**Hand-over note: standard-size digital servo, 8 kg·cm**

The customer is a components maker that supplies builders of model cars, planes and small robots. It wants a servo that turns an arm to the angle set by a pulse signal. It plans 50,000 a year on its own line, where parts go in from straight above or below. It will pay for tooling that lowers the unit cost.

**Performance at 6 V (supply 4.8 to 6 V, 18 W at most)**
- 0.8 N·m at stall, usually on a 20 mm arm.
- 60° in 0.07 s, unloaded.
- 0.25 N·m continuously in still air at 25 °C, which is 2.5 kg hung 10 mm off the axis.
- 120° of commanded travel. If control is lost, the arm must not pass 105° either way from the middle.
- At most 1.2° of free play at the arm with the motor held.

**What it must fit**
- A panel opening of 41 × 20.5 mm, with 31 mm free below the panel and 19 mm above. The lead leaves below, at one end.
- Four fixing points 49 × 9.6 mm apart, with the usual grommets for 4.4 mm holes.
- An output axis 10.15 mm from the middle of the opening, toward the lead.
- Existing arms: 25-tooth spline, 5.9 mm over the tips, M3 centre screw.
- A three-way plug at 2.54 mm pitch for 0.64 mm square pins, supply in the middle. The lead must reach 230 mm.

**Use**
- Dry but dusty. No water.
- Leads get tugged during fitting. A 20 N pull must not reach the connections inside.
- Repair benches change stripped gears, and want to do it with one cross-head screwdriver.
- 62 g at most, lead included.

**Price**
The works cost should stay under €8, tested and with its lead. The customer sells against cheap servos and won't move on this.

---

### What the arm asks of the motor

At stall, a 20 mm arm pulls 0.8 / 0.02 = 40 N. Moving 60° in 0.07 s means 857°/s, or 143 rpm.

A brushed can motor of 17.1 × 18 mm fits across the opening. It runs at 11,800 rpm free and stalls at 0.015 N·m and 3.1 A. I allow 11,300 rpm in a greased train, so the ratio is 11,300 / 143 = 79. Four stages at 92% keep 72%. Lead and bridge pass about 3 A, which gives 0.0145 N·m, so the output stalls at 0.0145 × 79 × 0.72 = 0.82 N·m. That is 3% over the need, on an assumed efficiency.

### Choices that the opening and the price settle

| Choice | Taken | Alternative | Why it loses |
|---|---|---|---|
| Shaft layout | Folded, two gears on one pin | All shafts in a row | 37.25 mm of centres + 8.75 wheel radius + 8.55 motor radius = 54.55 mm, in a 41 mm opening |
| Stages | Four | Three of 4.3:1 | A 12-tooth last pinion of module 0.5 needs a 26 mm wheel; the opening is 20.5 mm wide |
| Motor | Brushed, iron core | Brushless | Needs a three-phase bridge and rotor sensing, against the €8 |
| Angle sensor | Potentiometer | Magnet and chip | No wear, but dearer |
| Middle of the case | Aluminium | Nylon | 1.4 mm of nylon over 540 mm² of can adds about 8.6 K/W, or 17 K at 2 W |

### Folding the train onto two pins

The stages are 10:45, 13:46, 16:28 and 12:34. The module grows with the torque: 0.3, 0.3, 0.4 and 0.5. The first and third compound gears share a centre pin 11.4 mm from the output. The second gear turns on its own pin, 8.8 mm beyond.

The motor shaft then lies only 0.55 mm from the second pin's axis. That pin therefore stands on a bridge over the motor pinion, and the second wheel is a cup that turns round the bridge.

The last mesh carries 0.8 / 0.0084 = 95 N over 3.55 mm of common face. With a form factor of 0.28, the output wheel's roots see 95 / (3.55 × 0.5 × 0.28) = 190 MPa. Aluminium 7075 yields near 500 MPa, but its fatigue strength is about 160, so tooth life under repeated stalls has to be worked out. The pinions have fewer teeth, which work more often, so they are steel.

The flanks give 0.27 + 0.11 + 0.09 + 0.03 = 0.50° of play at the output, counted from the last mesh back. The two fast meshes get the most backlash (0.06 and 0.055 mm), because the output hardly feels it there.

### An output shaft that takes the arm's side pull

Two 6 × 10 × 2.5 ball bearings sit 11.7 mm apart between centres. With 40 N on the arm and the tooth force pulling the same way, the upper one takes about 56 + 58 = 114 N. Its static rating is about 200 N. The spline's 5.9 mm tips pass through the 6 mm bearing. At the spline's 5.37 mm roots, round the M3 thread, stall causes 29 MPa of shear.

A 2 mm pin in the output wheel meets blocks in the cover at 95° each way. The potentiometer sweeps 220°, so the stops act first. At stall they take 0.8 / 0.0057 = 140 N.

### A case that also cools the motor

The case measures 40.5 × 20.2 mm and splits into bottom cover, band, gear deck and top cover. The band's saddle wraps two thirds of the can, with 0.15 mm of heat-conducting adhesive between. At 0.25 N·m the motor draws about 0.9 A and its warm winding loses 2 W. With an estimated 38 K/W to the air, it settles near 25 + 76 = 101 °C.

The deck has a keyed lip with eight crush ribs, 0.03 mm tight in the top cover. They line up the two halves of the gear room without dowels.

### Board, wires and lead

The board lies under the motor, whose tags are soldered straight into it. It carries the controller, a regulator and the H-bridge. After 2 s of stall the controller holds the duty to 30%. The potentiometer sits under the output gear, with its flats in the gear's end, and plugs into the board by three short wires. No wire crosses a moving joint.

The lead has three 1.4 mm wires. Its rubber strain relief sits in a notch shared by band and bottom cover, and closing the case squeezes it onto the wires.

### Pieces and processes at 50,000 a year

| Piece | Material | Process | What that asks of the shape |
|---|---|---|---|
| Top cover, gear deck, bottom cover | PA6-GF30 | Injection moulded | Draft, walls near 1.2 mm |
| Band | Aluminium 6063-T6 | Extruded, sawn, milled, anodised | One section throughout; screw ports open inward |
| Strain relief | TPE | Moulded | A slide forms the wire passage |
| Motor pinion | 42CrMo4 | Turned, hobbed, tempered | Tough hub, 0.5 mm thick |
| Three pinions | 16MnCr5 | Turned, reamed, hobbed, case-hardened, seat ground | Room for the hob to run out |
| First wheel | Aluminium 7075-T6 | Turned, hobbed | Plain disc |
| Second wheel | Brass C360 | Turned, hobbed | Cup turned from both sides |
| Third wheel | Phosphor bronze | Turned, hobbed | Plain disc |
| Output gear | Aluminium 7075-T6 | Turned, milled, hobbed | Spline grooves run out above the bearing |
| Pin bush | Brass C360 | Turned, knurled, reamed | Plain ring |
| Control board | FR4 | Etched, placed, reflowed | Slots for the motor tags |
| Label | PET | Die-cut | Flat |

Motor, potentiometer, bearings, pins, screws, connectors and lead are bought.

### Building it and opening it again

1. Press the pins and the lower bearing into the deck, then glue the motor in from below.
2. Lower in gear 1, gear 2, the output gear, and last gear 3, which overlaps its neighbours.
3. Grease the train and fit the top cover with its bush and bearing.
4. From below, fit the potentiometer at mid-travel, then the band, the board with its lead, and the bottom cover.
5. Drive four 2 × 32 screws from below into the top cover.

For a gear change, the same four screws free the top cover, and every gear but the motor pinion lifts out.

### Check against the brief

- **Stall torque 0.8 N·m:** 0.82 calculated on an assumed efficiency; to be tested. A shortfall needs a stronger motor, as more ratio costs speed.
- **60° in 0.07 s:** 0.070 calculated at full speed. The run-up comes on top, so a move from rest misses it. The motor must change, unless the buyer, still to be asked, times it at full speed.
- **0.25 N·m continuous:** winding near 100 °C; to be tested against the motor maker's limit, which is still to be had.
- **Supply, 18 W:** 6 V × 3 A = 18 W calculated, with nothing left for the board's 10 mA, so the controller must trim the duty at stall; to be tested, also at 4.8 V.
- **Travel:** 60° each way lies inside the 95° stops, met. With an arm half a spline tooth off, they act at 102.2°, inside 105°, if they hold. Their strength under impact is to be worked out and tested.
- **Play 1.2°:** 0.50° in the flanks plus an estimated 0.45° in bores and bearings make 0.95°. A last mesh 0.09 mm too wide adds 0.4°, a miss, so the mould must hold that distance closer; then to be tested.
- **Opening and heights:** met, with 40.5 × 20.2 mm in 41 × 20.5, 27.3 mm of 31 below the panel and 16.8 of 19 above. The rubber boot stands 5.15 mm out of the end, so the servo is tilted in, lead end first.
- **Fixings, output position, plug:** met, with 4.4 mm holes at 49 × 9.6 mm, the axis at 10.15 mm, and 2.54 mm pitch with supply in the middle.
- **Spline:** 25 teeth, 5.9 mm over the tips and M3, met. The hob leaves round grooves, so their grip on existing arms is to be tested.
- **Lead:** 260 mm for 230, met. The 20 N pull is to be tested; if the wires slip, they need a tie inside.
- **Mass:** 55.6 g of 62, met.
- **Dust:** to be tested. A lip shields the gear room's seam, but the bottom cover has only four tongues, and the upper bearing is open under a 0.2 mm gap round the spline. Should dust enter, they need a lip and a shield.
- **Assembly direction:** met for everything that enters the case. Folding the wires is handwork.
- **Gear change:** met with one cross-head screwdriver for the output gear and the three compound gears; missed for the motor pinion, which is pressed on its shaft under the bridge. With the motor glued in and soldered to the board I see no cheap cure, so release waits for the buyer's answer: may a servo with a stripped motor pinion be replaced whole?
- **Under €8:** not costed, which must be done before release. The brushed motor, potentiometer, mouldings and sawn band serve it.

These weak spots remain, and the first two must be settled before release:

- Moulded shaft centres may scatter by an estimated 0.09 mm, yet the meshes close up at 0.08, 0.08, 0.04 and 0.06, from the motor on. The mould must be corrected from its first parts.
- At stall, the bush and the second pin press on nylon with an estimated 21 and 24 MPa. Its creep when warm has to be worked out.
- The motor is glued to deck and band, so a burnt motor costs all three.
- The potentiometer wears, and holding a load takes current.

design.py (build123d, millimetres) builds the pieces and their assembly, and ends with product, the parts list, where each made piece names the folder of its shop programs. Its other words: bodies: what moves as one, the first standing still; joins: how the copies of a body hold; joints: a tree, each at 0 in the pose drawn; couples: gears, screws, belts and cables; cables: drawn only; order: each copy with the way it comes from, and how far; show: about six seconds of the product at work; yearly: how many are made in a year; spec: the ratings, loads, sizes and flows of such a product; drives: what moves each axis; tools: tool points with their payload. Part 1 of 2:

FILE: design.py
"""Standard-size digital servo, 8 kg cm: four metal spur stages in a moulded case with an aluminium band."""

import math
from collections import namedtuple

from build123d import *


# ---- Case. Heights are from the underside; x runs toward the output and the lead.
CASE_L, CASE_W, CASE_R = 40.5, 20.2, 0.6
WALL = 1.2
DRAFT = 0.6  # degrees, on the deck and on hidden faces
SKIN_DRAFT = 1.5  # degrees, outside the covers
PLAY, BAND_PLAY = 0.1, 0.15  # a side, between mouldings and inside the extruded band
LIP_T = 0.8
LEAD_IN, EDGE_BREAK = 0.3, 0.15  # the chamfer that guides a fit together, and the one on its mate
ROOM_R, ROOT_R, EDGE_R = 0.5, 0.3, 0.15  # upright inside corners, floors of pockets, outside edges
BAND_Z, DECK_Z, COVER_Z = 5.8, 21.0, 27.3  # the three seams
SCREW_X, SCREW_Y = 17.85, 7.7
SCREW_D, SCREW_L, SCREW_HEAD_D, SCREW_HEAD_H = 2.0, 32, 3.5, 1.3
SCREW_HOLE, SCREW_PILOT, SCREW_PILOT_DEPTH = 2.2, 1.7, 6.8
CORNER_R = 2.0  # round each screw in band, deck and bottom cover
PORT_SLIT, PORT_SLIT_L = 1.3, 3  # the band's screw ports are open

# ---- Shafts, all upright in the plane y = 0
OUTPUT_X = 10.15
CENTRE_X = OUTPUT_X - 11.4
SECOND_X = CENTRE_X - 8.8
MOTOR_X = CENTRE_X - 8.25

# ---- Teeth: 20 degree involute. z is the height of each gear's underside in the case.
# A pair's thinnings add up to its backlash. The two fast meshes take most, since the output hardly feels it there.
Gear = namedtuple("Gear", "teeth module shift thinning face z")
PRESSURE_ANGLE = 20
MOTOR_PINION = Gear(10, 0.3, 0.4, 0.005, 2.2, 26.2)
FIRST_WHEEL = Gear(45, 0.3, -0.4, 0.055, 1.1, 27.15)
FIRST_PINION = Gear(13, 0.3, 0.25, 0.045, 3.4, 27.05)
SECOND_WHEEL = Gear(46, 0.3, -0.41, 0.01, 1.7, 28.5)
SECOND_PINION = Gear(16, 0.4, 0.1, 0.02, 2.5, 33.8)
THIRD_WHEEL = Gear(28, 0.4, -0.1, 0.01, 2.0, 34.35)
THIRD_PINION = Gear(12, 0.5, 0.3, 0.03, 5.85, 30.5)
OUTPUT_WHEEL = Gear(34, 0.5, -0.5, 0.01, 4.2, 29.85)

# ---- Compound gears and their pins. Play at the output: flanks 0.5, bores 0.3, bush and journals 0.15, in all 0.95 degrees.
PIN_D = 2.0
PIN_BORE, BUSH_BORE, PIN_SEAT = 2.02, 2.01, 1.99  # reamed in the gears and in the bush; a push fit in the deck
PIN_TOP, PIN_ROOM = 37.9, 0.1  # both pins end level, with room over their ends; they are ground to length, up to 0.1 short
CENTRE_PIN_L, SECOND_PIN_L = 13, 8
CENTRE_PIN_Z, SECOND_PIN_Z = PIN_TOP - CENTRE_PIN_L, PIN_TOP - SECOND_PIN_L
PRESS = 0.03  # each pinion over the bore of its wheel
END_PLAY, FILM = 0.2, 0.05  # each pin's gears between deck and cover; of that, the grease under each gear
FIRST_BORE = 4.0
FIRST_SEAT_L = FIRST_WHEEL.z + FIRST_WHEEL.face - FIRST_PINION.z
SECOND_SPIGOT_L, SECOND_BORE = 1.8, 5.0
SECOND_HUB_D, SECOND_HUB_CHAMFER = 9.5, 0.3
SECOND_CUP_D, SECOND_CUP_DEPTH = 7.4, 3.65
SECOND_WHEEL_H = SECOND_PINION.z - SECOND_WHEEL.z  # with its hub
THIRD_BORE = 5.5
BUSH_D, BUSH_PRESS = 4.0, 0.04
BUSH_Z = THIRD_PINION.z + THIRD_PINION.face + END_PLAY - 2 * FILM
BUSH_H = PIN_TOP - BUSH_Z

# ---- Output gear. The spline is the 25T servo horn standard: 5.9 over the tips, M3 centre screw.
SPLINE_D, SPLINE_TOP, SPLINE_CHAMFER = 5.9, 44.1, 0.35
SPLINE_L, RUN_OUT = 3.8, 1.15  # at full depth, and on to where the grooves are half as deep
SPLINE = Gear(25, 0.3, -2.3, 0, SPLINE_L + RUN_OUT, SPLINE_TOP - SPLINE_L - RUN_OUT)  # hobbed to 5.37 at the roots, then topped
SPLINE_ANGLE, GROOVE_R, HOB_R = 25, 0.36, 5
HORN_THREAD, HORN_THREAD_DEPTH, HORN_DRILL, HORN_DRILL_DEPTH, HORN_SINK_D = 3, 6, 2.5, 8, 3.4
COLLAR_D, JOURNAL_D, JOURNAL_CHAMFER = 7.0, 5.99, 0.3  # the journals push into the bearings by hand
OUTPUT_END_PLAY = 0.15
KEY_L, KEY_W, KEY_R, KEY_DEPTH = 3.6, 1.97, 0.8, 3.2  # 0.03 tight on the potentiometer's plastic flats
STOP_PIN_D, STOP_PIN_L, STOP_PIN_R = 2, 6, 5.7
STOP_PIN_H = 1.6  # driven against a gauge to this height over the wheel: lower than the collar, so it passes under the bearing's outer ring
STOP_PIN_Z = OUTPUT_WHEEL.z + OUTPUT_WHEEL.face + STOP_PIN_H - STOP_PIN_L
STOP_RIDGES_D, STOP_RIDGE_R = 2.08, 0.14  # as driven
TRAVEL = 120  # commanded; the pin meets its stops at 95 degrees each way

# ---- Ball bearings MR106, 6 x 10 x 2.5, open
BEARING_BORE, BEARING_D, BEARING_H = 6, 10, 2.5
INNER_RING_D, OUTER_RING_BORE, BALL_D, BALLS = 7.0, 8.9, 1.2, 10
UPPER_BEARING_Z = 36.0
LOWER_BEARING_Z = 24.3
BEARING_SEAT_D, BEARING_BOSS_D, BEARING_RELIEF = 9.95, 12.4, 0.25

# ---- Top cover. The ears have the standard servo mounting: four holes, 49 x 9.6, for grommets.
EAR_L, EAR_TIP_W, EAR_T, EAR_R = 56, 19.6, 2.6, 2.0
EAR_HOLE_D, EAR_PITCH_X, EAR_PITCH_Y, EAR_SLOT = 4.4, 49, 9.6, 2.4
RIB_T, RIB_H, RIB_TIP_X = 1.0, 1.9, 26.4
SHOULDER_Z, EDGE_STEP, EDGE_STEP_H = 36.2, 0.5, 0.3
PLATFORM_Z, PLATFORM_W, PLATFORM_X = 38.3, 17.5, -14.6
DISC_D, LENS_D, BUMP_D = 19.6, 12.8, 4.7
DISC_BLEND, BUMP_BLEND = 2.0, 0.5
FRAME_Z, FRAME_END_X = 38.8, -1.6
LABEL_X, LABEL_L, LABEL_W, LABEL_R, LABEL_T = -7.8, 10.8, 15.9, 0.8, 0.2
BOSS_D, BOSS_Z, CROWN_D, CROWN_Z, OUTPUT_HOLE = 13.2, 39.7, 11.3, 40.0, 6.3
COVER_WALL, COVER_BOSS_R = 1.1, 1.9
ROOM_Z, CEILING_Z, SEAT_RING_Z = 35.0, 37.0, 36.7
PIN_BOSS_D = 4.4
STOP_FACE, STOP_T, STOP_Z = 1.5, 1.3, 34.35
BUTTRESS_L = 5.5  # behind each stop
EJECTORS, EJECTOR_D = [(-5.5, 5.6), (-5.5, -5.6), (OUTPUT_X, 7.25), (OUTPUT_X, -7.25)], 2.0

# ---- Gear deck
FLOOR_Z, WELL_Z, WELL_X = 26.9, 24.0, 1.8  # the floor steps down into a well under the output gear
REBATE_INSET, UPPER_LIP_H = 0.85, 1.2  # the lip runs round outside the screws, and is the pilot of the top cover
LIP_KEY_X, LIP_KEY_L = 3, 2  # a gap in the lip takes a key in the cover
LIP_PLAY, CRUSH, CRUSH_RIB_D = 0.05, 0.03, 0.8  # eight ribs on the lip take up its play and stand tight in the cover
CRUSH_RIBS_X, CRUSH_RIBS_Y = 13, 4
LOWER_LIP_H = 1.2
DECK_RIB_T = 0.9
BRIDGE_D, CHAMBER_D, CHAMBER_Z, FIRST_WHEEL_ROOM = 6.8, 4.5, 28.8, 14.3
MOTOR_POCKET_D, MOTOR_WEB_W = 17.25, 7.6
PILOT_SEAT_D, PILOT_RING_D, MOTOR_SEAT_D = 6.2, 8.4, 15.4
PEG_D, PEG_L = 1.5, 1.2  # in the cores of the motor's two M2 holes: they clock it within 0.4 degrees and take its torque

# ---- Band. Its saddle wraps two thirds of the motor's can, which is bedded in heat-conducting adhesive.
SADDLE_D, SADDLE_X, SADDLE_R = 17.4, -5.0, 0.4

# ---- Bottom cover
BEVEL_H, BEVEL_W, BEVEL_BLEND = 2.2, 0.7, 4
NOTCH_X, NOTCH_Y, NOTCH_R = 15.1, 5.2, 1.5  # corner notches, as deep as the screw heads
STEP_T = 1.0  # over the notches
TONGUE_L, TONGUE_T, TONGUE_H = 1.6, 0.8, 1.0
LEDGE_L, LEDGE_W = 6, 0.6  # the board hangs on the motor, and its far end lies on this ledge

# ---- Motor, 17.1 x 18 iron-core can
MOTOR_Z, MOTOR_D, MOTOR_L = 24.0, 17.1, 18
MOTOR_PILOT_D, MOTOR_PILOT_H, MOTOR_SHAFT_D, MOTOR_SHAFT_L = 6.15, 1.6, 1.5, 4.4
KNURL_D, KNURL_L = 1.59, 1.8  # the shaft's straight knurl under the pinion, drawn plain over its crests
MOTOR_HOLES, MOTOR_HOLE_CORE, MOTOR_TAIL_D, MOTOR_TAIL_H = 10.2, 1.57, 4.6, 2.0
TAG_PITCH, TAG_W, TAG_T, TAG_L, TAG_FOOT_H = 12.1, 2.0, 0.3, 2.4, 0.5

# ---- Potentiometer
POT_Z, POT_W, POT_H = WELL_Z - WALL, 11, 5  # it seats on its face, and the pocket clocks it
POT_SEAT_D = 5.02  # centres its bush; one core pin forms this bore and the lower bearing's seat
POT_BUSH_D, POT_BUSH_H, POT_SHAFT_D, POT_FLATS, POT_FLATS_Z, POT_SHAFT_L = 5, 1.1, 3, 2, 1.3, 4.3
POT_LUG_X, POT_LUG_W, POT_LUG_T = -7.7, 3.8, 1.0
POT_PIN_PITCH, POT_PIN_Y, POT_PIN_L = 2.5, 4.5, 2.5
POT_SCREW_D, POT_SCREW_L, POT_SCREW_PILOT, POT_PILOT_DEPTH = 1.7, 5, 1.4, 4.5
POT_LOOP_Y, POT_LOOP_R = -4.8, 3  # its three wires are 32 long, and lie folded under it

# ---- The potentiometer's plug and socket: JST ZH, three ways at 1.5 pitch
ZH_PITCH, ZH_PIN_D, ZH_PIN_H, ZH_TAIL = 1.5, 0.5, 3.5, 2.7
ZH_L, ZH_W, ZH_H, ZH_WALL, ZH_FLOOR = 6, 3.5, 4.5, 0.5, 0.8
ZH_PLUG_H, ZH_KEY_W = 5, 1

# ---- Control board
BOARD_T = 1.0
BOARD_Z = MOTOR_Z - MOTOR_L - TAG_FOOT_H - BOARD_T
BOARD_X0, BOARD_X1, BOARD_W, BOARD_R = -17.6, 14.8, 15, 1.0
BOARD_NOTCH_X, BOARD_NOTCH_Y = -15.2, 5.3
TAIL_HOLE, TAG_SLOT_L, TAG_SLOT_W = 4.8, 2.3, 0.7  # the motor's tail centres it, and the tags clock it within 1.1 degrees
LEAD_PAD_X, LEAD_PAD_PITCH, LEAD_PAD_HOLE = 7.0, 2.3, 1.0
POT_PAD_Y, POT_PAD_HOLE = 5.6, 0.7

# ---- Strain relief, lead and plug. The plug is the JR socket: three 0.64 pins at 2.54 pitch.
LEAD_Z, WIRE_D, POT_WIRE_D = 4.7, 1.4, 0.8
NECK_W, NECK_H = 5.8, 3.2  # the notch in the case
PASSAGE_W, PASSAGE_H, FUNNEL = 4.3, 1.5, 0.5  # the lead slides in freely from the inner end
NECK_SQUEEZE = 0.5  # the closed case squeezes the rubber by a fifth onto the wires
INNER_FLANGE_W, INNER_FLANGE_H, INNER_FLANGE_T = 7.2, 4.6, 1.0
FLANGE_W, FLANGE_H, FLANGE_T, FLANGE_R, FLANGE_GAP = 7.9, 4.9, 1.2, 0.9, 0.3
BOOT_W, BOOT_H, BOOT_R, BOOT_END_X, BOOT_TAPER = 6.1, 3.2, 1.1, 25.4, 7
COIL_X, COIL_Y, COIL_R, COIL_TURNS, LEAD_TAIL = 54, -20, 13.3, 2.5, 20  # 260 long outside the case
PLUG_L, PLUG_W, PLUG_T, PLUG_PITCH, PLUG_KEY = 14, 7.9, 2.6, 2.54, 0.6
LATCH_X, LATCH_L, LATCH_W, LATCH_SLIT, WINDOW_L = -8.5, 3, 1.2, 0.25, 1.7
PLUG_X, PLUG_Y = COIL_X - LEAD_TAIL, COIL_Y - COIL_R

UP, DOWN = 1, -1
ON_BASE = (Align.CENTER, Align.CENTER, Align.MIN)
FROM_LEFT, FROM_RIGHT = (Align.MIN, Align.CENTER), (Align.MAX, Align.CENTER)
SCREWS = [(sx * SCREW_X, sy * SCREW_Y) for sx in (-1, 1) for sy in (-1, 1)]
BEARING_PITCH_R = (BEARING_BORE + BEARING_D) / 4


def tip_d(gear):
    return gear.module * (gear.teeth + 2 + 2 * gear.shift)


def root_d(gear):
    return gear.module * (gear.teeth - 2.5 + 2 * gear.shift)


def polar(r, angle):
    return r * math.cos(angle), r * math.sin(angle)


def level(z, way=UP):
    """A sketch plane at height z that looks up or down."""
    return Plane((0, 0, z), x_dir=(1, 0, 0), z_dir=(0, 0, way))


def raise_from(sketch, z0, z1, angle=0, mode=Mode.ADD, r=0):
    """Extrudes a sketch from z0 to z1; it narrows on the way by its draft angle, and its far edges are rounded by r."""
    plane = level(z0, UP if z1 > z0 else DOWN)
    with BuildPart(mode=Mode.PRIVATE) as feature:
        extrude(plane * sketch, abs(z1 - z0))
        if angle:
            draft(feature.faces().filter_by(Plane.XY, reverse=True), plane, angle)
        if r:
            fillet(feature.edges().group_by(Axis((0, 0, 0), plane.z_dir))[-1], r)
    return add(feature.part, mode=mode)


def rounded(sketch, r=ROOM_R):
    """A pocket's outline with its corners rounded."""
    with BuildSketch() as outline:
        add(sketch)
        offset(amount=-r)
        offset(amount=r)
    return outline.sketch


def disc(d, *places):
    with BuildSketch() as sketch:
        with Locations(*(places or [(0, 0)])):
            Circle(d / 2)
    return sketch.sketch


def plate(x0, x1, width, r=0):
    with BuildSketch() as sketch:
        Rectangle(x1 - x0, width, align=FROM_LEFT)
        if r:
            fillet(sketch.vertices(), r)
    return Pos(x0, 0) * sketch.sketch


def case_outline(inset=0):
    return plate(inset - CASE_L / 2, CASE_L / 2 - inset, CASE_W - 2 * inset, CASE_R)


def lean(height, angle):
    return height * math.tan(math.radians(angle))


def case_room(wall, corner_r):
    """The inside of a case part: it keeps clear of the four corner screws by corner_r."""
    with BuildSketch() as sketch:
        Rectangle(CASE_L - 2 * wall, CASE_W - 2 * wall)
        with GridLocations(2 * (SCREW_X + corner_r), 2 * (SCREW_Y + corner_r), 2, 2):
            RectangleRounded(4 * corner_r, 4 * corner_r, corner_r, mode=Mode.SUBTRACT)
    return rounded(sketch.sketch)


def blended(first, second, r):
    """Two outlines as one, with the hollow corners between them rounded."""
    with BuildSketch() as outline:
        add(first)
        add(second)
        fillet([v for v in outline.vertices() if max(part.wire().distance_to(v) for part in (first, second)) < 1e-4], r)
    return outline.sketch


def lip_key(play=0):
    return Pos(0, -CASE_W / 2) * plate(LIP_KEY_X - LIP_KEY_L / 2 + play, LIP_KEY_X + LIP_KEY_L / 2 - play, 2 * (REBATE_INSET + LIP_PLAY + LIP_T))


def teeth(gear):
    """The outline of a spur gear, with one tooth on +x."""
    angle = math.radians(PRESSURE_ANGLE)
    tip, root, base = tip_d(gear) / 2, root_d(gear) / 2, gear.module * gear.teeth / 2 * math.cos(angle)
    thick = gear.module * (math.pi / 2 + 2 * gear.shift * math.tan(angle)) - gear.thinning
    involute = lambda a: math.tan(a) - a
    half = lambda r: thick / (gear.module * gear.teeth) + involute(angle) - involute(math.acos(min(base / r, 1)))
    foot = root + 0.25 * gear.module  # the root is rounded below this
    radii = [foot + (tip - foot) * k / 4 for k in range(5)]
    pitch = 2 * math.pi / gear.teeth
    with BuildSketch() as sketch:
        with BuildLine():
            for k in range(gear.teeth):
                mid = k * pitch
                Spline([polar(r, mid - half(r)) for r in radii])
                ThreePointArc([polar(tip, mid + a) for a in (-half(tip), 0, half(tip))])
                Spline([polar(r, mid + half(r)) for r in reversed(radii)])
                ThreePointArc(polar(foot, mid + half(foot)), polar(root, mid + pitch / 2), polar(foot, mid + pitch - half(foot)))
        make_face()
    return sketch.sketch


def turned(*points):
    """The half section of a turned shape, from (diameter, z) points."""
    with BuildSketch(Plane.XZ) as sketch:
        with BuildLine():
            Polyline([(d / 2, z) for d, z in points], close=True)
        make_face()
    return sketch.sketch


def drilled(d, z0, z1):
    """The half section of a blind hole from z0 to z1, with the drill's point."""
    return turned((0, z0), (d, z0), (d, z1), (0, z1 + math.copysign(0.3 * d, z1 - z0)))


def bore(d, mouth, end, lead=LEAD_IN):
    """The half section of a bore with a lead-in at its mouth."""
    return turned((0, mouth), (d + 2 * lead, mouth), (d, mouth + math.copysign(lead, end - mouth)), (d, end), (0, end))


def sink(section, x=0, y=0):
    """Cuts a round hole of that half section about an upright axis."""
    return revolve(Pos(x, y) * section, Axis((x, y, 0), (0, 0, 1)), mode=Mode.SUBTRACT)


def make_top_cover():
    ear_z, boss_z, wall_z = COVER_Z + EAR_T, COVER_Z + UPPER_LIP_H, SHOULDER_Z - EDGE_STEP_H
    output, centre, second = (OUTPUT_X, 0), (CENTRE_X, 0), (SECOND_X, 0)
    with BuildPart() as cover:
        # Walls, with a fine step along each side of the shoulder
        raise_from(case_outline(), COVER_Z, SHOULDER_Z, SKIN_DRAFT, r=EDGE_R)
        with BuildSketch(Plane.YZ):
            with Locations((0, wall_z)):
                Rectangle(CASE_W, 2 * EDGE_STEP_H, align=(Align.CENTER, Align.MIN))
                RectangleRounded(CASE_W - 2 * EDGE_STEP, 2 * EDGE_STEP_H, EDGE_R, mode=Mode.SUBTRACT)
        extrude(amount=CASE_L / 2, both=True, mode=Mode.SUBTRACT)
        # Ears, slotted holes and ribs
        with BuildSketch() as ear:
            Polygon((CASE_L / 2 - CASE_R, -CASE_W / 2), (EAR_L / 2, -EAR_TIP_W / 2), (EAR_L / 2, EAR_TIP_W / 2),
                    (CASE_L / 2 - CASE_R, CASE_W / 2), align=None)
            fillet(ear.vertices().group_by(Axis.X)[-1], EAR_R)
            add(plate(-CASE_L / 2 + CASE_R, CASE_L / 2 - CASE_R, CASE_W))
            mirror(about=Plane.YZ)
        raise_from(ear.sketch, COVER_Z, ear_z, SKIN_DRAFT, r=EDGE_R)
        with BuildSketch(level(COVER_Z)):
            with GridLocations(EAR_PITCH_X, EAR_PITCH_Y, 2, 2):
                Circle(EAR_HOLE_D / 2)
            with GridLocations(EAR_L, EAR_PITCH_Y, 2, 2):
                Rectangle(EAR_L - EAR_PITCH_X, EAR_SLOT)
        extrude(amount=EAR_T, mode=Mode.SUBTRACT)
        with BuildPart():
            with BuildSketch(Plane.XZ):
                root_x = CASE_L / 2 - EDGE_STEP
                Polygon((-RIB_TIP_X, ear_z), (-RIB_TIP_X, COVER_Z), (RIB_TIP_X, COVER_Z), (RIB_TIP_X, ear_z),
                        (root_x, ear_z + RIB_H), (-root_x, ear_z + RIB_H), align=None)
            rib = extrude(amount=RIB_T / 2, both=True)
            fillet([e for e in rib.edges() if 0 < abs(e.tangent_at().Z) < 0.9], 0.3)
        for outline, z0, z1 in (
            (blended(disc(DISC_D, output), plate(SECOND_X, OUTPUT_X, PLATFORM_W), DISC_BLEND), wall_z, PLATFORM_Z),  # disc and platform
            (disc(LENS_D, second), wall_z, PLATFORM_Z),  # lens round the second pinion
            (blended(plate(PLATFORM_X, FRAME_END_X, PLATFORM_W), disc(BUMP_D, centre), BUMP_BLEND), wall_z, FRAME_Z),  # label frame and bump
        ):
            raise_from(outline, z0, z1, SKIN_DRAFT, r=EDGE_R)
        with BuildSketch(level(FRAME_Z)):
            with Locations((LABEL_X, 0)):
                RectangleRounded(LABEL_L + 0.2, LABEL_W + 0.2, LABEL_R + 0.1)
        extrude(amount=-LABEL_T, mode=Mode.SUBTRACT)
        # Stepped boss over the upper bearing
        raise_from(disc(BOSS_D, output), PLATFORM_Z, BOSS_Z, SKIN_DRAFT, r=EDGE_R)
        raise_from(disc(CROWN_D, output), BOSS_Z, CROWN_Z, r=EDGE_R)
        # The gear room, less what hangs from its ceiling
        with BuildPart(mode=Mode.SUBTRACT):
            raise_from(case_outline(REBATE_INSET) - lip_key(PLAY), COVER_Z, boss_z)  # rebate for the deck's lip
            raise_from(case_room(COVER_WALL, COVER_BOSS_R), COVER_Z, ROOM_Z, DRAFT, r=ROOT_R)
            raise_from(plate(PLATFORM_X + WALL, OUTPUT_X, PLATFORM_W - 2 * WALL, ROOM_R), ROOM_Z, CEILING_Z, SKIN_DRAFT, r=ROOT_R)
            raise_from(disc(DISC_D - 2 * WALL, output), ROOM_Z, CEILING_Z, SKIN_DRAFT, r=ROOT_R)
            raise_from(disc(LENS_D - 2 * WALL, second), ROOM_Z, CEILING_Z, SKIN_DRAFT, r=ROOT_R)
            raise_from(disc(BEARING_BOSS_D, output), CEILING_Z, SEAT_RING_Z, mode=Mode.SUBTRACT)
            raise_from(disc(BUSH_D + 2 * LIP_T, centre), CEILING_Z, BUSH_Z + FILM, mode=Mode.SUBTRACT)
            raise_from(disc(PIN_BOSS_D, second), CEILING_Z, BUSH_Z, mode=Mode.SUBTRACT)
            with BuildSketch(level(STOP_Z)):  # the two travel stops, each with a buttress
                with Locations((OUTPUT_X - STOP_FACE, 0)):
                    Rectangle(STOP_T, CASE_W, align=FROM_RIGHT)
                    Rectangle(BUTTRESS_L, BEARING_D + 2 * STOP_T, align=FROM_RIGHT)
                    Rectangle(BUTTRESS_L, BEARING_D, align=FROM_RIGHT, mode=Mode.SUBTRACT)
            extrude(amount=CEILING_Z - STOP_Z, mode=Mode.SUBTRACT)
            raise_from(disc(EJECTOR_D, *EJECTORS), CEILING_Z, CEILING_Z + 0.1)  # ejector marks
        # Seats for bearing, bush and second pin; pilot holes for the case screws
        seat_top = UPPER_BEARING_Z + BEARING_H
        relief_z, mouth_d = seat_top + BEARING_RELIEF, BEARING_SEAT_D + 2 * LEAD_IN
        sink(turned((0, STOP_Z), (mouth_d, STOP_Z), (mouth_d, SEAT_RING_Z), (BEARING_SEAT_D, SEAT_RING_Z + LEAD_IN), (BEARING_SEAT_D, seat_top),
                    (OUTER_RING_BORE, seat_top), (OUTER_RING_BORE, relief_z), (OUTPUT_HOLE, relief_z), (OUTPUT_HOLE, CROWN_Z), (0, CROWN_Z)), OUTPUT_X)
        sink(turned((0, BUSH_Z), (BUSH_D, BUSH_Z), (BUSH_D, PIN_TOP - LEAD_IN), (BUSH_D - 2 * LEAD_IN, PIN_TOP), (0, PIN_TOP)), CENTRE_X)
        raise_from(disc(PIN_D + 2 * PLAY, centre), PIN_TOP, PIN_TOP + PIN_ROOM, mode=Mode.SUBTRACT)
        sink(bore(PIN_D, BUSH_Z, PIN_TOP + PIN_ROOM), SECOND_X)
        for x, y in SCREWS:
            sink(bore(SCREW_PILOT, boss_z, COVER_Z + SCREW_PILOT_DEPTH), x, y)
    return cover.part


def make_gear_deck():
    output, centre, second, motor = (OUTPUT_X, 0), (CENTRE_X, 0), (SECOND_X, 0), (MOTOR_X, 0)
    under_floor, lug_z = FLOOR_Z - WALL, POT_Z - POT_H + POT_LUG_T
    thrust_z, bridge_z = FIRST_PINION.z - FILM, SECOND_PINION.z - SECOND_SPIGOT_L - FILM
    lip_z, rib_inset = COVER_Z + UPPER_LIP_H, REBATE_INSET - CRUSH + CRUSH_RIB_D / 2
    upper_room = case_room(REBATE_INSET + LIP_PLAY + LIP_T, COVER_BOSS_R)
    lower_room = case_room(WALL + BAND_PLAY + LIP_T, CORNER_R + BAND_PLAY + LIP_T)
    in_band, pegs = case_room(WALL + BAND_PLAY, CORNER_R + BAND_PLAY), [(MOTOR_X, k * MOTOR_HOLES / 2) for k in (1, -1)]
    with BuildPart() as deck:
        # Rim, with a keyed and ribbed lip for the top cover and a lip for the band
        raise_from(case_outline(), COVER_Z, DECK_Z, DRAFT)
        raise_from(case_outline(REBATE_INSET + LIP_PLAY), COVER_Z, lip_z, r=ROOT_R)
        with BuildSketch() as crush_ribs:
            with GridLocations(2 * CRUSH_RIBS_X, CASE_W - 2 * rib_inset, 2, 2):
                Circle(CRUSH_RIB_D / 2)
            with GridLocations(CASE_L - 2 * rib_inset, 2 * CRUSH_RIBS_Y, 2, 2):
                Circle(CRUSH_RIB_D / 2)
        raise_from(crush_ribs.sketch, COVER_Z, lip_z - PLAY, r=ROOT_R)
        raise_from(lip_key(), COVER_Z, lip_z, mode=Mode.SUBTRACT)
        raise_from(in_band & plate(SADDLE_X + BAND_PLAY, CASE_L, CASE_W), DECK_Z, DECK_Z - LOWER_LIP_H, r=ROOT_R)
        # Floor and well
        raise_from(upper_room, lip_z, FLOOR_Z, mode=Mode.SUBTRACT)
        with BuildSketch() as well:
            add(upper_room & plate(WELL_X, CASE_L, CASE_W))
            with Locations(output):
                Circle(BEARING_BOSS_D / 2, mode=Mode.SUBTRACT)
                Rectangle(DECK_RIB_T, CASE_W, mode=Mode.SUBTRACT)
        raise_from(rounded(well.sketch), FLOOR_Z, WELL_Z, mode=Mode.SUBTRACT, r=ROOT_R)
        # Cored out from below, round the motor's pocket and the potentiometer's
        with BuildSketch() as underside:
            add(lower_room & plate(MOTOR_X, CASE_L, CASE_W))
        raise_from(underside.sketch, DECK_Z - LOWER_LIP_H, DECK_Z, mode=Mode.SUBTRACT)
        with BuildSketch() as side_pockets:
            add(underside.sketch & plate(MOTOR_X, WELL_X - WALL, CASE_W))
            add(disc(MOTOR_POCKET_D + 2 * WALL, motor), mode=Mode.SUBTRACT)
            Rectangle(CASE_L, MOTOR_WEB_W, mode=Mode.SUBTRACT)
        for pocket in side_pockets.faces():
            raise_from(rounded(pocket), DECK_Z, under_floor, DRAFT, Mode.SUBTRACT, ROOT_R)
        with BuildSketch() as pot_pocket:
            add(underside.sketch & plate(WELL_X, CASE_L, CASE_W))
            with Locations(output):
                Rectangle(POT_W + 2 * WALL, POT_W + 2 * WALL, mode=Mode.SUBTRACT)
                Rectangle(CASE_L, POT_LUG_W, mode=Mode.SUBTRACT)
                Rectangle(POT_W + 2 * PLAY, POT_W + 2 * PLAY)
        raise_from(pot_pocket.sketch, DECK_Z, POT_Z, mode=Mode.SUBTRACT)
        mouth = POT_W / 2 + PLAY + LEAD_IN
        raise_from(plate(OUTPUT_X - mouth, OUTPUT_X + mouth, 2 * mouth), DECK_Z, DECK_Z + LEAD_IN, 45, Mode.SUBTRACT)
        raise_from(disc(POT_LUG_W, (OUTPUT_X + POT_LUG_X, 0)), DECK_Z, lug_z)
        sink(bore(POT_SCREW_PILOT, lug_z, lug_z + POT_PILOT_DEPTH), OUTPUT_X + POT_LUG_X)
        # Motor pocket, seat and pegs
        mouth_d = MOTOR_POCKET_D + 2 * lean(MOTOR_Z - DECK_Z, DRAFT)
        sink(turned((0, DECK_Z), (mouth_d + 2 * LEAD_IN, DECK_Z), (mouth_d, DECK_Z + LEAD_IN), (MOTOR_POCKET_D, MOTOR_Z), (0, MOTOR_Z)), MOTOR_X)
        with BuildSketch() as over_motor:
            with Locations(motor):
                Circle(MOTOR_SEAT_D / 2)
                Circle(PILOT_RING_D / 2, mode=Mode.SUBTRACT)
                Rectangle(PEG_D + 2 * EDGE_BREAK, MOTOR_SEAT_D, mode=Mode.SUBTRACT)
            add(plate(MOTOR_X, CENTRE_X, PIN_BOSS_D), mode=Mode.SUBTRACT)
            add(disc(PILOT_SEAT_D, motor))
        raise_from(rounded(over_motor.sketch), MOTOR_Z, under_floor, mode=Mode.SUBTRACT, r=ROOT_R)
        sink(bore(PILOT_SEAT_D, MOTOR_Z, MOTOR_Z + 2 * LEAD_IN), MOTOR_X)
        raise_from(disc(PEG_D, *pegs), MOTOR_Z, MOTOR_Z - PEG_L, r=ROOT_R)
        # Bridge over the motor pinion, open toward the first wheel; thrust boss round the centre pin
        with BuildPart():
            raise_from(disc(BRIDGE_D, second), FLOOR_Z, bridge_z, SKIN_DRAFT)
            raise_from(disc(FIRST_WHEEL_ROOM, centre), bridge_z, FLOOR_Z, DRAFT, Mode.SUBTRACT)
        raise_from(disc(CHAMBER_D, motor), under_floor, CHAMBER_Z, SKIN_DRAFT, Mode.SUBTRACT)
        raise_from(disc(PIN_BOSS_D, centre), FLOOR_Z, thrust_z)
        sink(bore(PIN_SEAT, thrust_z, CENTRE_PIN_Z), CENTRE_X)
        sink(bore(PIN_SEAT, bridge_z, SECOND_PIN_Z), SECOND_X)
        # Lower bearing seat, open below for the potentiometer's bush; screw holes
        relief_z = LOWER_BEARING_Z - BEARING_RELIEF
        seat = turned((0, POT_Z), (POT_SEAT_D + 2 * LEAD_IN, POT_Z), (POT_SEAT_D, POT_Z + LEAD_IN), (POT_SEAT_D, relief_z),
                      (OUTER_RING_BORE, relief_z), (OUTER_RING_BORE, LOWER_BEARING_Z), (BEARING_SEAT_D, LOWER_BEARING_Z),
                      (BEARING_SEAT_D, FLOOR_Z - LEAD_IN), (BEARING_SEAT_D + 2 * LEAD_IN, FLOOR_Z), (0, FLOOR_Z))
        sink(seat, OUTPUT_X)
        raise_from(disc(SCREW_HOLE, *SCREWS), DECK_Z, lip_z, mode=Mode.SUBTRACT)
    return deck.part


def band_room():
    """The inside of the band: the motor's saddle opens into the room for the potentiometer."""
    with BuildSketch() as room:
        add(case_room(WALL, CORNER_R) & plate(SADDLE_X, CASE_L, CASE_W))
        add(disc(SADDLE_D, (MOTOR_X, 0)))
        corners = room.vertices().filter_by(lambda v: abs(v.X - SADDLE_X) < 1e-4).sort_by(lambda v: abs(v.Y))
        fillet(corners[:2], SADDLE_R)
        fillet(corners[2:], ROOM_R)
    return room.sketch


def band_ports():
    """Screw ports, open toward the inside."""
    with BuildSketch() as ports:
        for x, y in SCREWS:
            with Locations(Location((x, y), math.degrees(math.atan2(-y / SCREW_Y, -x / SCREW_X)))):
                Circle(SCREW_HOLE / 2)
                Rectangle(PORT_SLIT_L, PORT_SLIT, align=FROM_LEFT)
    return ports.sketch


def lead_notch():
    """The notch for the strain relief's neck, which band and bottom cover share."""
    with BuildSketch(Plane.YZ.offset(CASE_L / 2 - WALL - LIP_T)) as notch:
        with Locations((0, LEAD_Z)):
            Rectangle(NECK_W, NECK_H)
    return notch.sketch


def make_band():
    with BuildPart() as band:
        raise_from(case_outline() - band_room(), BAND_Z, DECK_Z)
        chamfer([edge for end in band.faces().filter_by(Plane.XY) for edge in end.inner_wires()[0].edges()], LEAD_IN)
        raise_from(band_ports(), BAND_Z, DECK_Z, mode=Mode.SUBTRACT)
        extrude(lead_notch(), 2 * WALL, mode=Mode.SUBTRACT)
    return band.part


def make_bottom_cover():
    inner_x, inner_y = CASE_L / 2 - WALL, CASE_W / 2 - WALL
    inset = lean(BAND_Z - BEVEL_H, SKIN_DRAFT)
    with BuildPart() as cover:
        # The walls blend into a bevel, along the case and across it
        for plane, half, mode in ((Plane.XZ, CASE_L / 2, Mode.ADD), (Plane.YZ, CASE_W / 2, Mode.INTERSECT)):
            flank = [(half - inset - BEVEL_W, 0), (half - inset, BEVEL_H), (half, BAND_Z)]
            with BuildSketch(plane) as profile:
                Polygon(*flank, *[(-across, z) for across, z in reversed(flank)], align=None)
                fillet(profile.vertices().group_by(Axis.Y)[1], BEVEL_BLEND)
            extrude(amount=CASE_L, both=True, mode=mode)
        fillet(cover.edges().filter_by(Plane.XY, reverse=True), CASE_R)
        # Hollowed to an even wall, with a step over each corner notch
        raise_from(case_room(WALL, CORNER_R), BAND_Z, SCREW_HEAD_H + STEP_T, DRAFT, Mode.SUBTRACT, ROOT_R)
        with BuildSketch() as floor:
            Rectangle(2 * (inner_x - EDGE_STEP), 2 * (NOTCH_Y - LIP_T))
            Rectangle(2 * (NOTCH_X - LIP_T), 2 * (inner_y - EDGE_STEP))
        raise_from(rounded(floor.sketch), SCREW_HEAD_H + STEP_T, WALL, mode=Mode.SUBTRACT, r=ROOT_R)
        # Four ribs rise into the corners of the band's room as tongues, clear of the board's swing; a ledge carries its far end
        side = (SADDLE_X + BAND_PLAY + TONGUE_L / 2, inner_y - BAND_PLAY - TONGUE_T / 2)
        end = (inner_x - BAND_PLAY - TONGUE_T / 2, SCREW_Y - CORNER_R - BAND_PLAY - TONGUE_L / 2)
        with BuildSketch() as tongues:
            with Locations(Location(side), Location(end, 90)):
                SlotOverall(TONGUE_L, TONGUE_T)
            mirror(about=Plane.XZ)
        raise_from(tongues.sketch, BAND_Z, BAND_Z + TONGUE_H, r=ROOT_R)
        with BuildSketch() as ribs:
            with Locations(Location(side, 90), Location(end)), Locations((-TONGUE_T / 2, 0)):
                Rectangle(TONGUE_T + 2 * BAND_PLAY, TONGUE_L, align=FROM_LEFT)
            mirror(about=Plane.XZ)
        raise_from(ribs.sketch, WALL, BAND_Z)
        raise_from(plate(BOARD_X1 - LEDGE_W, BOARD_X1 - LEDGE_W + WALL, LEDGE_L), WALL, BOARD_Z, DRAFT)
        # Notches for the screw heads and the lead
        with BuildSketch() as notches:
            with GridLocations(2 * NOTCH_X + CASE_W / 2, 2 * NOTCH_Y + CASE_W / 2, 2, 2):
                RectangleRounded(CASE_W / 2, CASE_W / 2, NOTCH_R)
        raise_from(notches.sketch, 0, SCREW_HEAD_H, mode=Mode.SUBTRACT)
        extrude(lead_notch(), 2 * WALL, mode=Mode.SUBTRACT)
        raise_from(disc(SCREW_HOLE, *SCREWS), 0, BAND_Z, mode=Mode.SUBTRACT)
    return cover.part


def make_label():
    with BuildPart() as label:
        with BuildSketch():
            RectangleRounded(LABEL_L, LABEL_W, LABEL_R)
        extrude(amount=LABEL_T)
    return label.part


def lead_passage(length):
    """The way for the three wires through the strain relief, from the funnel at its inner end."""
    inner_end = Plane.YZ.offset(-WALL - PLAY - INNER_FLANGE_T)
    with BuildPart() as passage:
        with BuildSketch(inner_end):
            SlotOverall(PASSAGE_W + 2 * FUNNEL, PASSAGE_H + 2 * FUNNEL)
        extrude(amount=FUNNEL, taper=45)
        with BuildSketch(inner_end):
            SlotOverall(PASSAGE_W, PASSAGE_H)
        extrude(amount=length)
    return passage.part


def make_strain_relief():
    """As moulded, before it is squeezed. Along x, with its origin on the lead's centre line in the outer face of the case."""
    boot_x = FLANGE_GAP + FLANGE_T
    with BuildPart() as relief:
        with BuildSketch(Plane.YZ.offset(FLANGE_GAP)):
            RectangleRounded(FLANGE_W, FLANGE_H, FLANGE_R)
        extrude(amount=FLANGE_T)
        fillet(relief.edges().group_by(Axis.X)[-1], 0.4)
        with BuildSketch(Plane.YZ.offset(boot_x)):
            RectangleRounded(BOOT_W, BOOT_H, BOOT_R)
        extrude(amount=BOOT_END_X - CASE_L / 2 - boot_x, taper=BOOT_TAPER)
        with BuildSketch(Plane.YZ.offset(FLANGE_GAP)):
            RectangleRounded(NECK_W, NECK_H + NECK_SQUEEZE, 0.3)
        extrude(amount=-FLANGE_GAP - WALL - PLAY)
        with BuildSketch(Plane.YZ.offset(-WALL - PLAY)):
            RectangleRounded(INNER_FLANGE_W, INNER_FLANGE_H, FLANGE_R)
        extrude(amount=-INNER_FLANGE_T)
        add(lead_passage(BOOT_END_X), mode=Mode.SUBTRACT)
    return relief.part


def make_motor_pinion():
    with BuildPart() as pinion:
        extrude(teeth(MOTOR_PINION), MOTOR_PINION.face)
        sink(bore(MOTOR_SHAFT_D, 0, MOTOR_PINION.face))
    return pinion.part


def pin_bore(bottom, top):
    """The half section of a pinion's running bore, which goes onto its pin from above."""
    return turned((0, bottom), (PIN_BORE + 2 * LEAD_IN, bottom), (PIN_BORE, bottom + LEAD_IN),
                  (PIN_BORE, top - EDGE_BREAK), (PIN_BORE + 2 * EDGE_BREAK, top), (0, top))


def stepped_pinion(gear, wheel_bore, seat_l, way):
    """Its teeth are turned down at the end toward way, and the wheel is pressed onto their lands."""
    end, seat_d, over = gear.face if way == UP else 0, wheel_bore + PRESS, tip_d(gear) + 1
    step = end - way * seat_l
    with BuildPart() as pinion:
        extrude(teeth(gear), gear.face)
        sink(turned((seat_d, step), (over, step), (over, end), (seat_d - 2 * LEAD_IN, end), (seat_d, end - way * LEAD_IN)))
        sink(pin_bore(0, gear.face))
    return pinion.part


def make_first_pinion():
    return stepped_pinion(FIRST_PINION, FIRST_BORE, FIRST_SEAT_L, DOWN)


def make_second_pinion():
    """Its spigot is pressed into the second wheel's hub from above."""
    d, end = SECOND_BORE + PRESS, -SECOND_SPIGOT_L
    with BuildPart() as pinion:
        extrude(teeth(SECOND_PINION), SECOND_PINION.face)
        revolve(turned((0, end), (d - 2 * LEAD_IN, end), (d, end + LEAD_IN), (d, 0), (0, 0)), Axis.Z)
        sink(pin_bore(end, SECOND_PINION.face))
    return pinion.part


def make_third_pinion():
    return stepped_pinion(THIRD_PINION, THIRD_BORE, THIRD_WHEEL.face, UP)


def make_first_wheel():
    with BuildPart() as wheel:
        extrude(teeth(FIRST_WHEEL), FIRST_WHEEL.face)
        sink(bore(FIRST_BORE, FIRST_WHEEL.face, 0, EDGE_BREAK))
    return wheel.part


def make_second_wheel():
    """A cup: its hollow hub stands over the deck's bridge."""
    with BuildPart() as wheel:
        extrude(teeth(SECOND_WHEEL), SECOND_WHEEL.face)
        Cylinder(SECOND_HUB_D / 2, SECOND_WHEEL_H, align=ON_BASE)
        chamfer(wheel.edges().group_by(Axis.Z)[-1], SECOND_HUB_CHAMFER)
        Cylinder(SECOND_CUP_D / 2, SECOND_CUP_DEPTH, align=ON_BASE, mode=Mode.SUBTRACT)
        sink(bore(SECOND_BORE, SECOND_WHEEL_H, 0, EDGE_BREAK))
    return wheel.part


def make_third_wheel():
    with BuildPart() as wheel:
        extrude(teeth(THIRD_WHEEL), THIRD_WHEEL.face)
        sink(bore(THIRD_BORE, 0, THIRD_WHEEL.face, EDGE_BREAK))
    return wheel.part


def output_profile(wheel_d):
    """The output gear's turned outline from the top down, as (diameter, z); the wheel's underside is z = 0."""
    top, foot, collar = (z - OUTPUT_WHEEL.z for z in (SPLINE_TOP, LOWER_BEARING_Z, UPPER_BEARING_Z - OUTPUT_END_PLAY))
    journal, hub = collar + OUTPUT_END_PLAY + BEARING_H, foot + BEARING_H
    return [(SPLINE_D - 2 * SPLINE_CHAMFER, top), (SPLINE_D, top - SPLINE_CHAMFER), (SPLINE_D, journal + JOURNAL_CHAMFER),
            (JOURNAL_D, journal), (JOURNAL_D, collar), (COLLAR_D, collar), (COLLAR_D, OUTPUT_WHEEL.face),
            (wheel_d, OUTPUT_WHEEL.face), (wheel_d, 0), (COLLAR_D, 0), (COLLAR_D, hub),
            (JOURNAL_D, hub), (JOURNAL_D, foot + JOURNAL_CHAMFER), (JOURNAL_D - 2 * JOURNAL_CHAMFER, foot)]


def spline_groove(top):
    """One groove, on +x: straight down from the top, and then out along the hob's rim."""
    r, end, run_out = root_d(SPLINE) / 2 + GROOVE_R, top - SPLINE_L, 25
    with BuildPart() as groove:
        with BuildSketch(level(end)) as section:
            with Locations((r, 0)):
                Circle(GROOVE_R)
        extrude(amount=SPLINE_L)
        revolve(section.sketch, Axis((root_d(SPLINE) / 2 + HOB_R, 0, end), (0, -1, 0)), run_out)
    return groove.part


def make_output_gear():
    outline = output_profile(root_d(OUTPUT_WHEEL) - 1)
    top, foot = outline[0][1], outline[-1][1]
    groove = spline_groove(top)
    with BuildPart() as gear:
        revolve(turned((0, top), *outline, (0, foot)), Axis.Z)
        extrude(teeth(OUTPUT_WHEEL), OUTPUT_WHEEL.face)
        with PolarLocations(0, SPLINE.teeth):
            add(groove, mode=Mode.SUBTRACT)
        # M3 for the horn's screw
        sink(drilled(HORN_DRILL, top, top - HORN_DRILL_DEPTH))
        raise_from(disc(HORN_THREAD), top, top - HORN_THREAD_DEPTH, mode=Mode.SUBTRACT)
        sink(turned((0, top), (HORN_SINK_D, top), (0, top - HORN_SINK_D / 2)))
        # Oblong hole for the potentiometer's flats; hole for the stop pin
        raise_from(plate(-KEY_L / 2, KEY_L / 2, KEY_W, KEY_R), foot, foot + KEY_DEPTH, mode=Mode.SUBTRACT)
        chamfer(gear.faces().sort_by(Axis.Z)[0].inner_wires()[0].edges(), LEAD_IN)
        sink(bore(STOP_PIN_D, 0, OUTPUT_WHEEL.face), STOP_PIN_R)
    return gear.part


def make_pin_bush():
    """Its knurl is drawn plain"""
    with BuildPart() as bush:
        Cylinder((BUSH_D + BUSH_PRESS) / 2, BUSH_H, align=ON_BASE)
        chamfer(bush.edges().group_by(Axis.Z)[-1], LEAD_IN)
        sink(bore(BUSH_BORE, 0, BUSH_H))
    return bush.part


# ---- Bought parts


def dowel(d, length):
    with BuildPart() as pin:
        Cylinder(d / 2, length, align=ON_BASE)
        chamfer(pin.edges().filter_by(GeomType.CIRCLE), EDGE_BREAK)
    return pin.part


def make_centre_pin():
    return dowel(PIN_D, CENTRE_PIN_L)


def make_second_pin():
    return dowel(PIN_D, SECOND_PIN_L)


def make_stop_pin():
    """Three grooves throw up six ridges on the half that sits in the output gear; only the ridges are drawn"""
    with BuildPart() as pin:
        add(dowel(STOP_PIN_D, STOP_PIN_L))
        with BuildSketch(level(0.5)):
            for side in (-17, 17):
                with PolarLocations(STOP_RIDGES_D / 2 - STOP_RIDGE_R, 3, start_angle=side):
                    Circle(STOP_RIDGE_R)
        extrude(amount=STOP_PIN_L / 2)
    return pin.part


def make_bearing_outer_ring():
    with BuildPart() as ring:
        Cylinder(BEARING_D / 2, BEARING_H, align=ON_BASE)
        chamfer(ring.edges().filter_by(GeomType.CIRCLE), 0.1)
        Cylinder(OUTER_RING_BORE / 2, BEARING_H, align=ON_BASE, mode=Mode.SUBTRACT)
        with Locations((0, 0, BEARING_H / 2)):
            with PolarLocations(BEARING_PITCH_R + 0.12, BALLS):
                Sphere(BALL_D / 2)
            Torus(BEARING_PITCH_R, 0.2)
    return ring.part


def make_bearing_inner_ring():
    with BuildPart() as ring:
        Cylinder(INNER_RING_D / 2, BEARING_H, align=ON_BASE)
        Cylinder(BEARING_BORE / 2, BEARING_H, align=ON_BASE, mode=Mode.SUBTRACT)
    return ring.part


def make_motor():
    """Its front face lies on z = 0, the tags on the y axis."""
    with BuildPart() as motor:
        raise_from(disc(MOTOR_D), -MOTOR_L, 0)
        fillet(motor.edges().group_by(Axis.Z)[-1], 0.4)
        raise_from(disc(MOTOR_PILOT_D), 0, MOTOR_PILOT_H)
        chamfer(motor.edges().group_by(Axis.Z)[-1], 0.3)
        raise_from(disc(MOTOR_TAIL_D), -MOTOR_L, -MOTOR_L - MOTOR_TAIL_H, r=ROOT_R)
        for width, thick, length in ((TAG_W + 1.6, TAG_T + 1.5, TAG_FOOT_H), (TAG_W, TAG_T, TAG_L)):
            with BuildSketch(level(-MOTOR_L, DOWN)):
                with GridLocations(0, TAG_PITCH, 1, 2):
                    Rectangle(width, thick)
            extrude(amount=length)
        raise_from(disc(MOTOR_HOLE_CORE, (0, MOTOR_HOLES / 2), (0, -MOTOR_HOLES / 2)), 0, -2, mode=Mode.SUBTRACT)
        raise_from(disc(MOTOR_SHAFT_D + 0.04), MOTOR_PILOT_H, -MOTOR_L, mode=Mode.SUBTRACT)
    return motor.part


def make_motor_shaft():
    with BuildPart() as shaft:
        raise_from(disc(MOTOR_SHAFT_D), FILM - MOTOR_L, MOTOR_SHAFT_L)
        chamfer(shaft.edges().group_by(Axis.Z)[-1], EDGE_BREAK)
        raise_from(disc(KNURL_D), MOTOR_SHAFT_L - EDGE_BREAK - KNURL_L, MOTOR_SHAFT_L - EDGE_BREAK)
    return shaft.part

def make_potentiometer():
    """Its front face lies on z = 0."""
    with BuildPart() as pot:
        raise_from(plate(-POT_W / 2, POT_W / 2, POT_W, 0.8), 0, -POT_H)
        raise_from(disc(POT_BUSH_D), 0, POT_BUSH_H)
        with BuildSketch(level(-POT_H)):  # mounting lug
            SlotCenterPoint((POT_LUG_X / 2, 0), (POT_LUG_X, 0), POT_LUG_W)
            with Locations((POT_LUG_X, 0)):
                Circle(POT_SCREW_D / 2 + 0.1, mode=Mode.SUBTRACT)
        extrude(amount=POT_LUG_T)
        with Locations((0, POT_PIN_Y, -POT_H - POT_PIN_L)):
            with GridLocations(POT_PIN_PITCH, 0, 3, 1):
                Box(0.9, 0.3, POT_PIN_L, align=ON_BASE)
        raise_from(disc(POT_SHAFT_D + 0.04), POT_BUSH_H, -POT_H / 2, mode=Mode.SUBTRACT)
    return pot.part


def make_potentiometer_shaft():
    with BuildPart() as shaft:
        raise_from(disc(POT_SHAFT_D), FILM - POT_H / 2, POT_FLATS_Z)
        raise_from(disc(POT_SHAFT_D) & plate(-POT_W, POT_W, POT_FLATS), POT_FLATS_Z, POT_SHAFT_L)
        chamfer(shaft.edges().group_by(Axis.Z)[-1], LEAD_IN)
    return shaft.part


def zh_outline(play=0):
    """The plug's section, with the key that runs in a slot of the socket's wall."""
    with BuildSketch() as outline:
        Rectangle(ZH_L - 2 * (ZH_WALL + play), ZH_W - 2 * (ZH_WALL + play))
        Rectangle(ZH_KEY_W - 2 * play, ZH_W / 2, align=(Align.CENTER, Align.MAX))
    return outline.sketch


def zh_ways(d):
    return disc(d, *[(k * ZH_PITCH, 0) for k in (-1, 0, 1)])


def make_potentiometer_socket():
    """It stands on z = 0, with its tails through the board."""
    with BuildPart() as socket:
        raise_from(plate(-ZH_L / 2, ZH_L / 2, ZH_W), 0, ZH_H)
        raise_from(zh_outline(), ZH_FLOOR, ZH_H, mode=Mode.SUBTRACT)
        raise_from(zh_ways(ZH_PIN_D), -ZH_TAIL, ZH_PIN_H)
    return socket.part


def make_potentiometer_plug():
    """Housing and contacts as one"""
    with BuildPart() as plug:
        raise_from(zh_outline(FILM), 0, ZH_PLUG_H)
        chamfer(plug.edges().group_by(Axis.Z)[0], LEAD_IN)
        raise_from(plate(-ZH_L / 2, ZH_L / 2, ZH_W), ZH_PLUG_H - ZH_FLOOR, ZH_PLUG_H)  # grip
        raise_from(zh_ways(ZH_PIN_D - 0.02), 0, ZH_PIN_H, mode=Mode.SUBTRACT)  # the contacts pinch the pins
        raise_from(zh_ways(POT_WIRE_D + PLAY), ZH_PIN_H, ZH_PLUG_H, mode=Mode.SUBTRACT)
    return plug.part


def pan_screw(d, length, head_d, head_h):
    """A cross-recessed pan head screw; the head bears on z = 0 and the shank points down."""
    with BuildPart() as screw:
        raise_from(disc(head_d), 0, head_h)
        fillet(screw.edges().group_by(Axis.Z)[-1], 0.55 * head_h)
        raise_from(disc(d), 0, -length)
        chamfer(screw.edges().group_by(Axis.Z)[0], 0.2 * d)
        for turn in (0, 90):
            with BuildSketch(Plane.XZ.rotated((0, 0, turn))):
                Polygon((-0.3 * head_d, head_h), (-0.1 * head_d, 0.2), (0.1 * head_d, 0.2), (0.3 * head_d, head_h), align=None)
            extrude(amount=0.07 * head_d, both=True, mode=Mode.SUBTRACT)
    return screw.part


def make_case_screw():
    return pan_screw(SCREW_D, SCREW_L, SCREW_HEAD_D, SCREW_HEAD_H)


def make_potentiometer_screw():
    return pan_screw(POT_SCREW_D, POT_SCREW_L, 3.2, 1.2)


def make_plug():
    """The housing lies on z = 0; the wires enter at x = 0 and the pins at -PLUG_L."""
    with BuildPart() as plug:
        raise_from(plate(-PLUG_L, 0, PLUG_W), 0, PLUG_T)
        chamfer(plug.edges().filter_by(Axis.X).group_by(Axis.Z)[0], PLUG_KEY)
        raise_from(plate(-0.3 * PLUG_L, 0, PLUG_W + 0.6), PLUG_KEY, PLUG_T + 0.2)  # grip
        with Locations((0, 0, PLUG_T / 2)):
            with GridLocations(0, PLUG_PITCH, 1, 3):
                Box(2 * PLUG_L - 1.6, 1.7, 1.7, mode=Mode.SUBTRACT)
                Box(2 * PLUG_L, 0.9, 0.9, mode=Mode.SUBTRACT)
        with BuildSketch(level(PLUG_T)):  # at each contact a window, and a latch between two slits
            with GridLocations(0, PLUG_PITCH, 1, 3), Locations((LATCH_X, 0)):
                Rectangle(WINDOW_L, LATCH_W + 2 * LATCH_SLIT, align=FROM_RIGHT)
                Rectangle(LATCH_L, LATCH_W + 2 * LATCH_SLIT, align=FROM_LEFT)
                Rectangle(LATCH_L, LATCH_W, align=FROM_LEFT, mode=Mode.SUBTRACT)
        extrude(amount=-PLUG_T / 2, mode=Mode.SUBTRACT)
    return plug.part


def make_plug_contact():
    with BuildPart() as contact:
        with BuildSketch(Plane.YZ):
            Rectangle(1.7, 1.7)
            Rectangle(0.64, 0.64, mode=Mode.SUBTRACT)
        extrude(amount=2.8 - PLUG_L)
    return contact.part


# ---- Control board

LEAD_PADS = [(LEAD_PAD_X, k * LEAD_PAD_PITCH) for k in (1, 0, -1)]  # ground, supply, signal
POT_PADS = [(OUTPUT_X + k * ZH_PITCH, POT_PAD_Y) for k in (-1, 0, 1)]
MOTOR_PADS = [(MOTOR_X, k * TAG_PITCH / 2) for k in (1, -1)]


def board_outline():
    with BuildSketch() as outline:
        add(plate(BOARD_NOTCH_X, BOARD_X1, BOARD_W))
        add(plate(BOARD_X0, BOARD_X1, 2 * BOARD_NOTCH_Y))
        fillet(outline.vertices(), BOARD_R)
        add(disc(TAIL_HOLE, (MOTOR_X, 0)), mode=Mode.SUBTRACT)
    return outline.sketch


def make_control_board():
    with BuildPart() as board:
        with BuildSketch():
            add(board_outline())
            with Locations(MOTOR_PADS):
                SlotOverall(TAG_SLOT_L, TAG_SLOT_W, mode=Mode.SUBTRACT)
            add(disc(LEAD_PAD_HOLE, *LEAD_PADS), mode=Mode.SUBTRACT)
            add(disc(POT_PAD_HOLE, *POT_PADS), mode=Mode.SUBTRACT)
        extrude(amount=BOARD_T)
    return board.part


def lead_wire(side):
    """One wire of the lead (side 1 brown, 0 red, -1 orange): from its pad, through the strain relief, round the coil to the plug."""
    y, top, steps = side * WIRE_D, BOARD_Z + BOARD_T, round(4 * COIL_TURNS)
    across, up = polar(y, math.radians(55))
    way = [((LEAD_PAD_X, side * LEAD_PAD_PITCH, top), (0.65, 0, 1)),
           ((LEAD_PAD_X + 4.8, side * (WIRE_D + LEAD_PAD_PITCH) / 2, top + 2.6), (1, -0.1 * side, 0)),
           ((LEAD_PAD_X + 8.4, 1.07 * y, top + 0.9), (1, -0.07 * side, -1.2)),
           ((CASE_L / 2 - WALL, y, LEAD_Z), (1, 0, 0)),
           ((BOOT_END_X, y, LEAD_Z), (1, 0, 0)),
           ((BOOT_END_X + 7.5 + 0.3 * across, across - 2.2, LEAD_Z - 1.7 + up), (1, -0.35, -0.1)),
           ((BOOT_END_X + 14 + 0.2 * across, across - 3.9, LEAD_Z - 1.4 + up), (1, -0.2, 0.05))]
    for k in range(steps + 1):
        turn, z = k * math.pi / 2, WIRE_D * (0.55 + 1.05 * (steps - k) / 4)
        way.append(((COIL_X + (COIL_R + y) * math.sin(turn), COIL_Y + (COIL_R + y) * math.cos(turn), z), (math.cos(turn), -math.sin(turn), 0)))
    way.append(((PLUG_X - 2, PLUG_Y - side * PLUG_PITCH, PLUG_T / 2), (-1, 0, 0)))
    return [["case", list(at), list(heading)] for at, heading in way]


def potentiometer_wire(side):
    """One of three (side -1, 0, 1): from its pin across the case, round a loop, and back over into the plug."""
    pin_x, plug_x = (OUTPUT_X + side * pitch for pitch in (POT_PIN_PITCH, ZH_PITCH))
    pin_z, plug_z, r = POT_Z - POT_H - POT_PIN_L + POT_WIRE_D, BOARD_Z + BOARD_T + ZH_FLOOR + ZH_PLUG_H, POT_LOOP_R
    way = [((pin_x, POT_PIN_Y, pin_z), (0, -1, 0)),
           ((plug_x, POT_LOOP_Y, pin_z), (0, -1, 0)),
           ((plug_x, POT_LOOP_Y - r, pin_z - r), (0, 0, -1)),
           ((plug_x, POT_LOOP_Y, pin_z - 2 * r), (0, 1, 0)),
           ((plug_x, POT_PAD_Y - r, plug_z + r), (0, 1, 0)),
           ((plug_x, POT_PAD_Y, plug_z), (0, 0, -1))]
    return [["case", list(at), list(heading)] for at, heading in way]
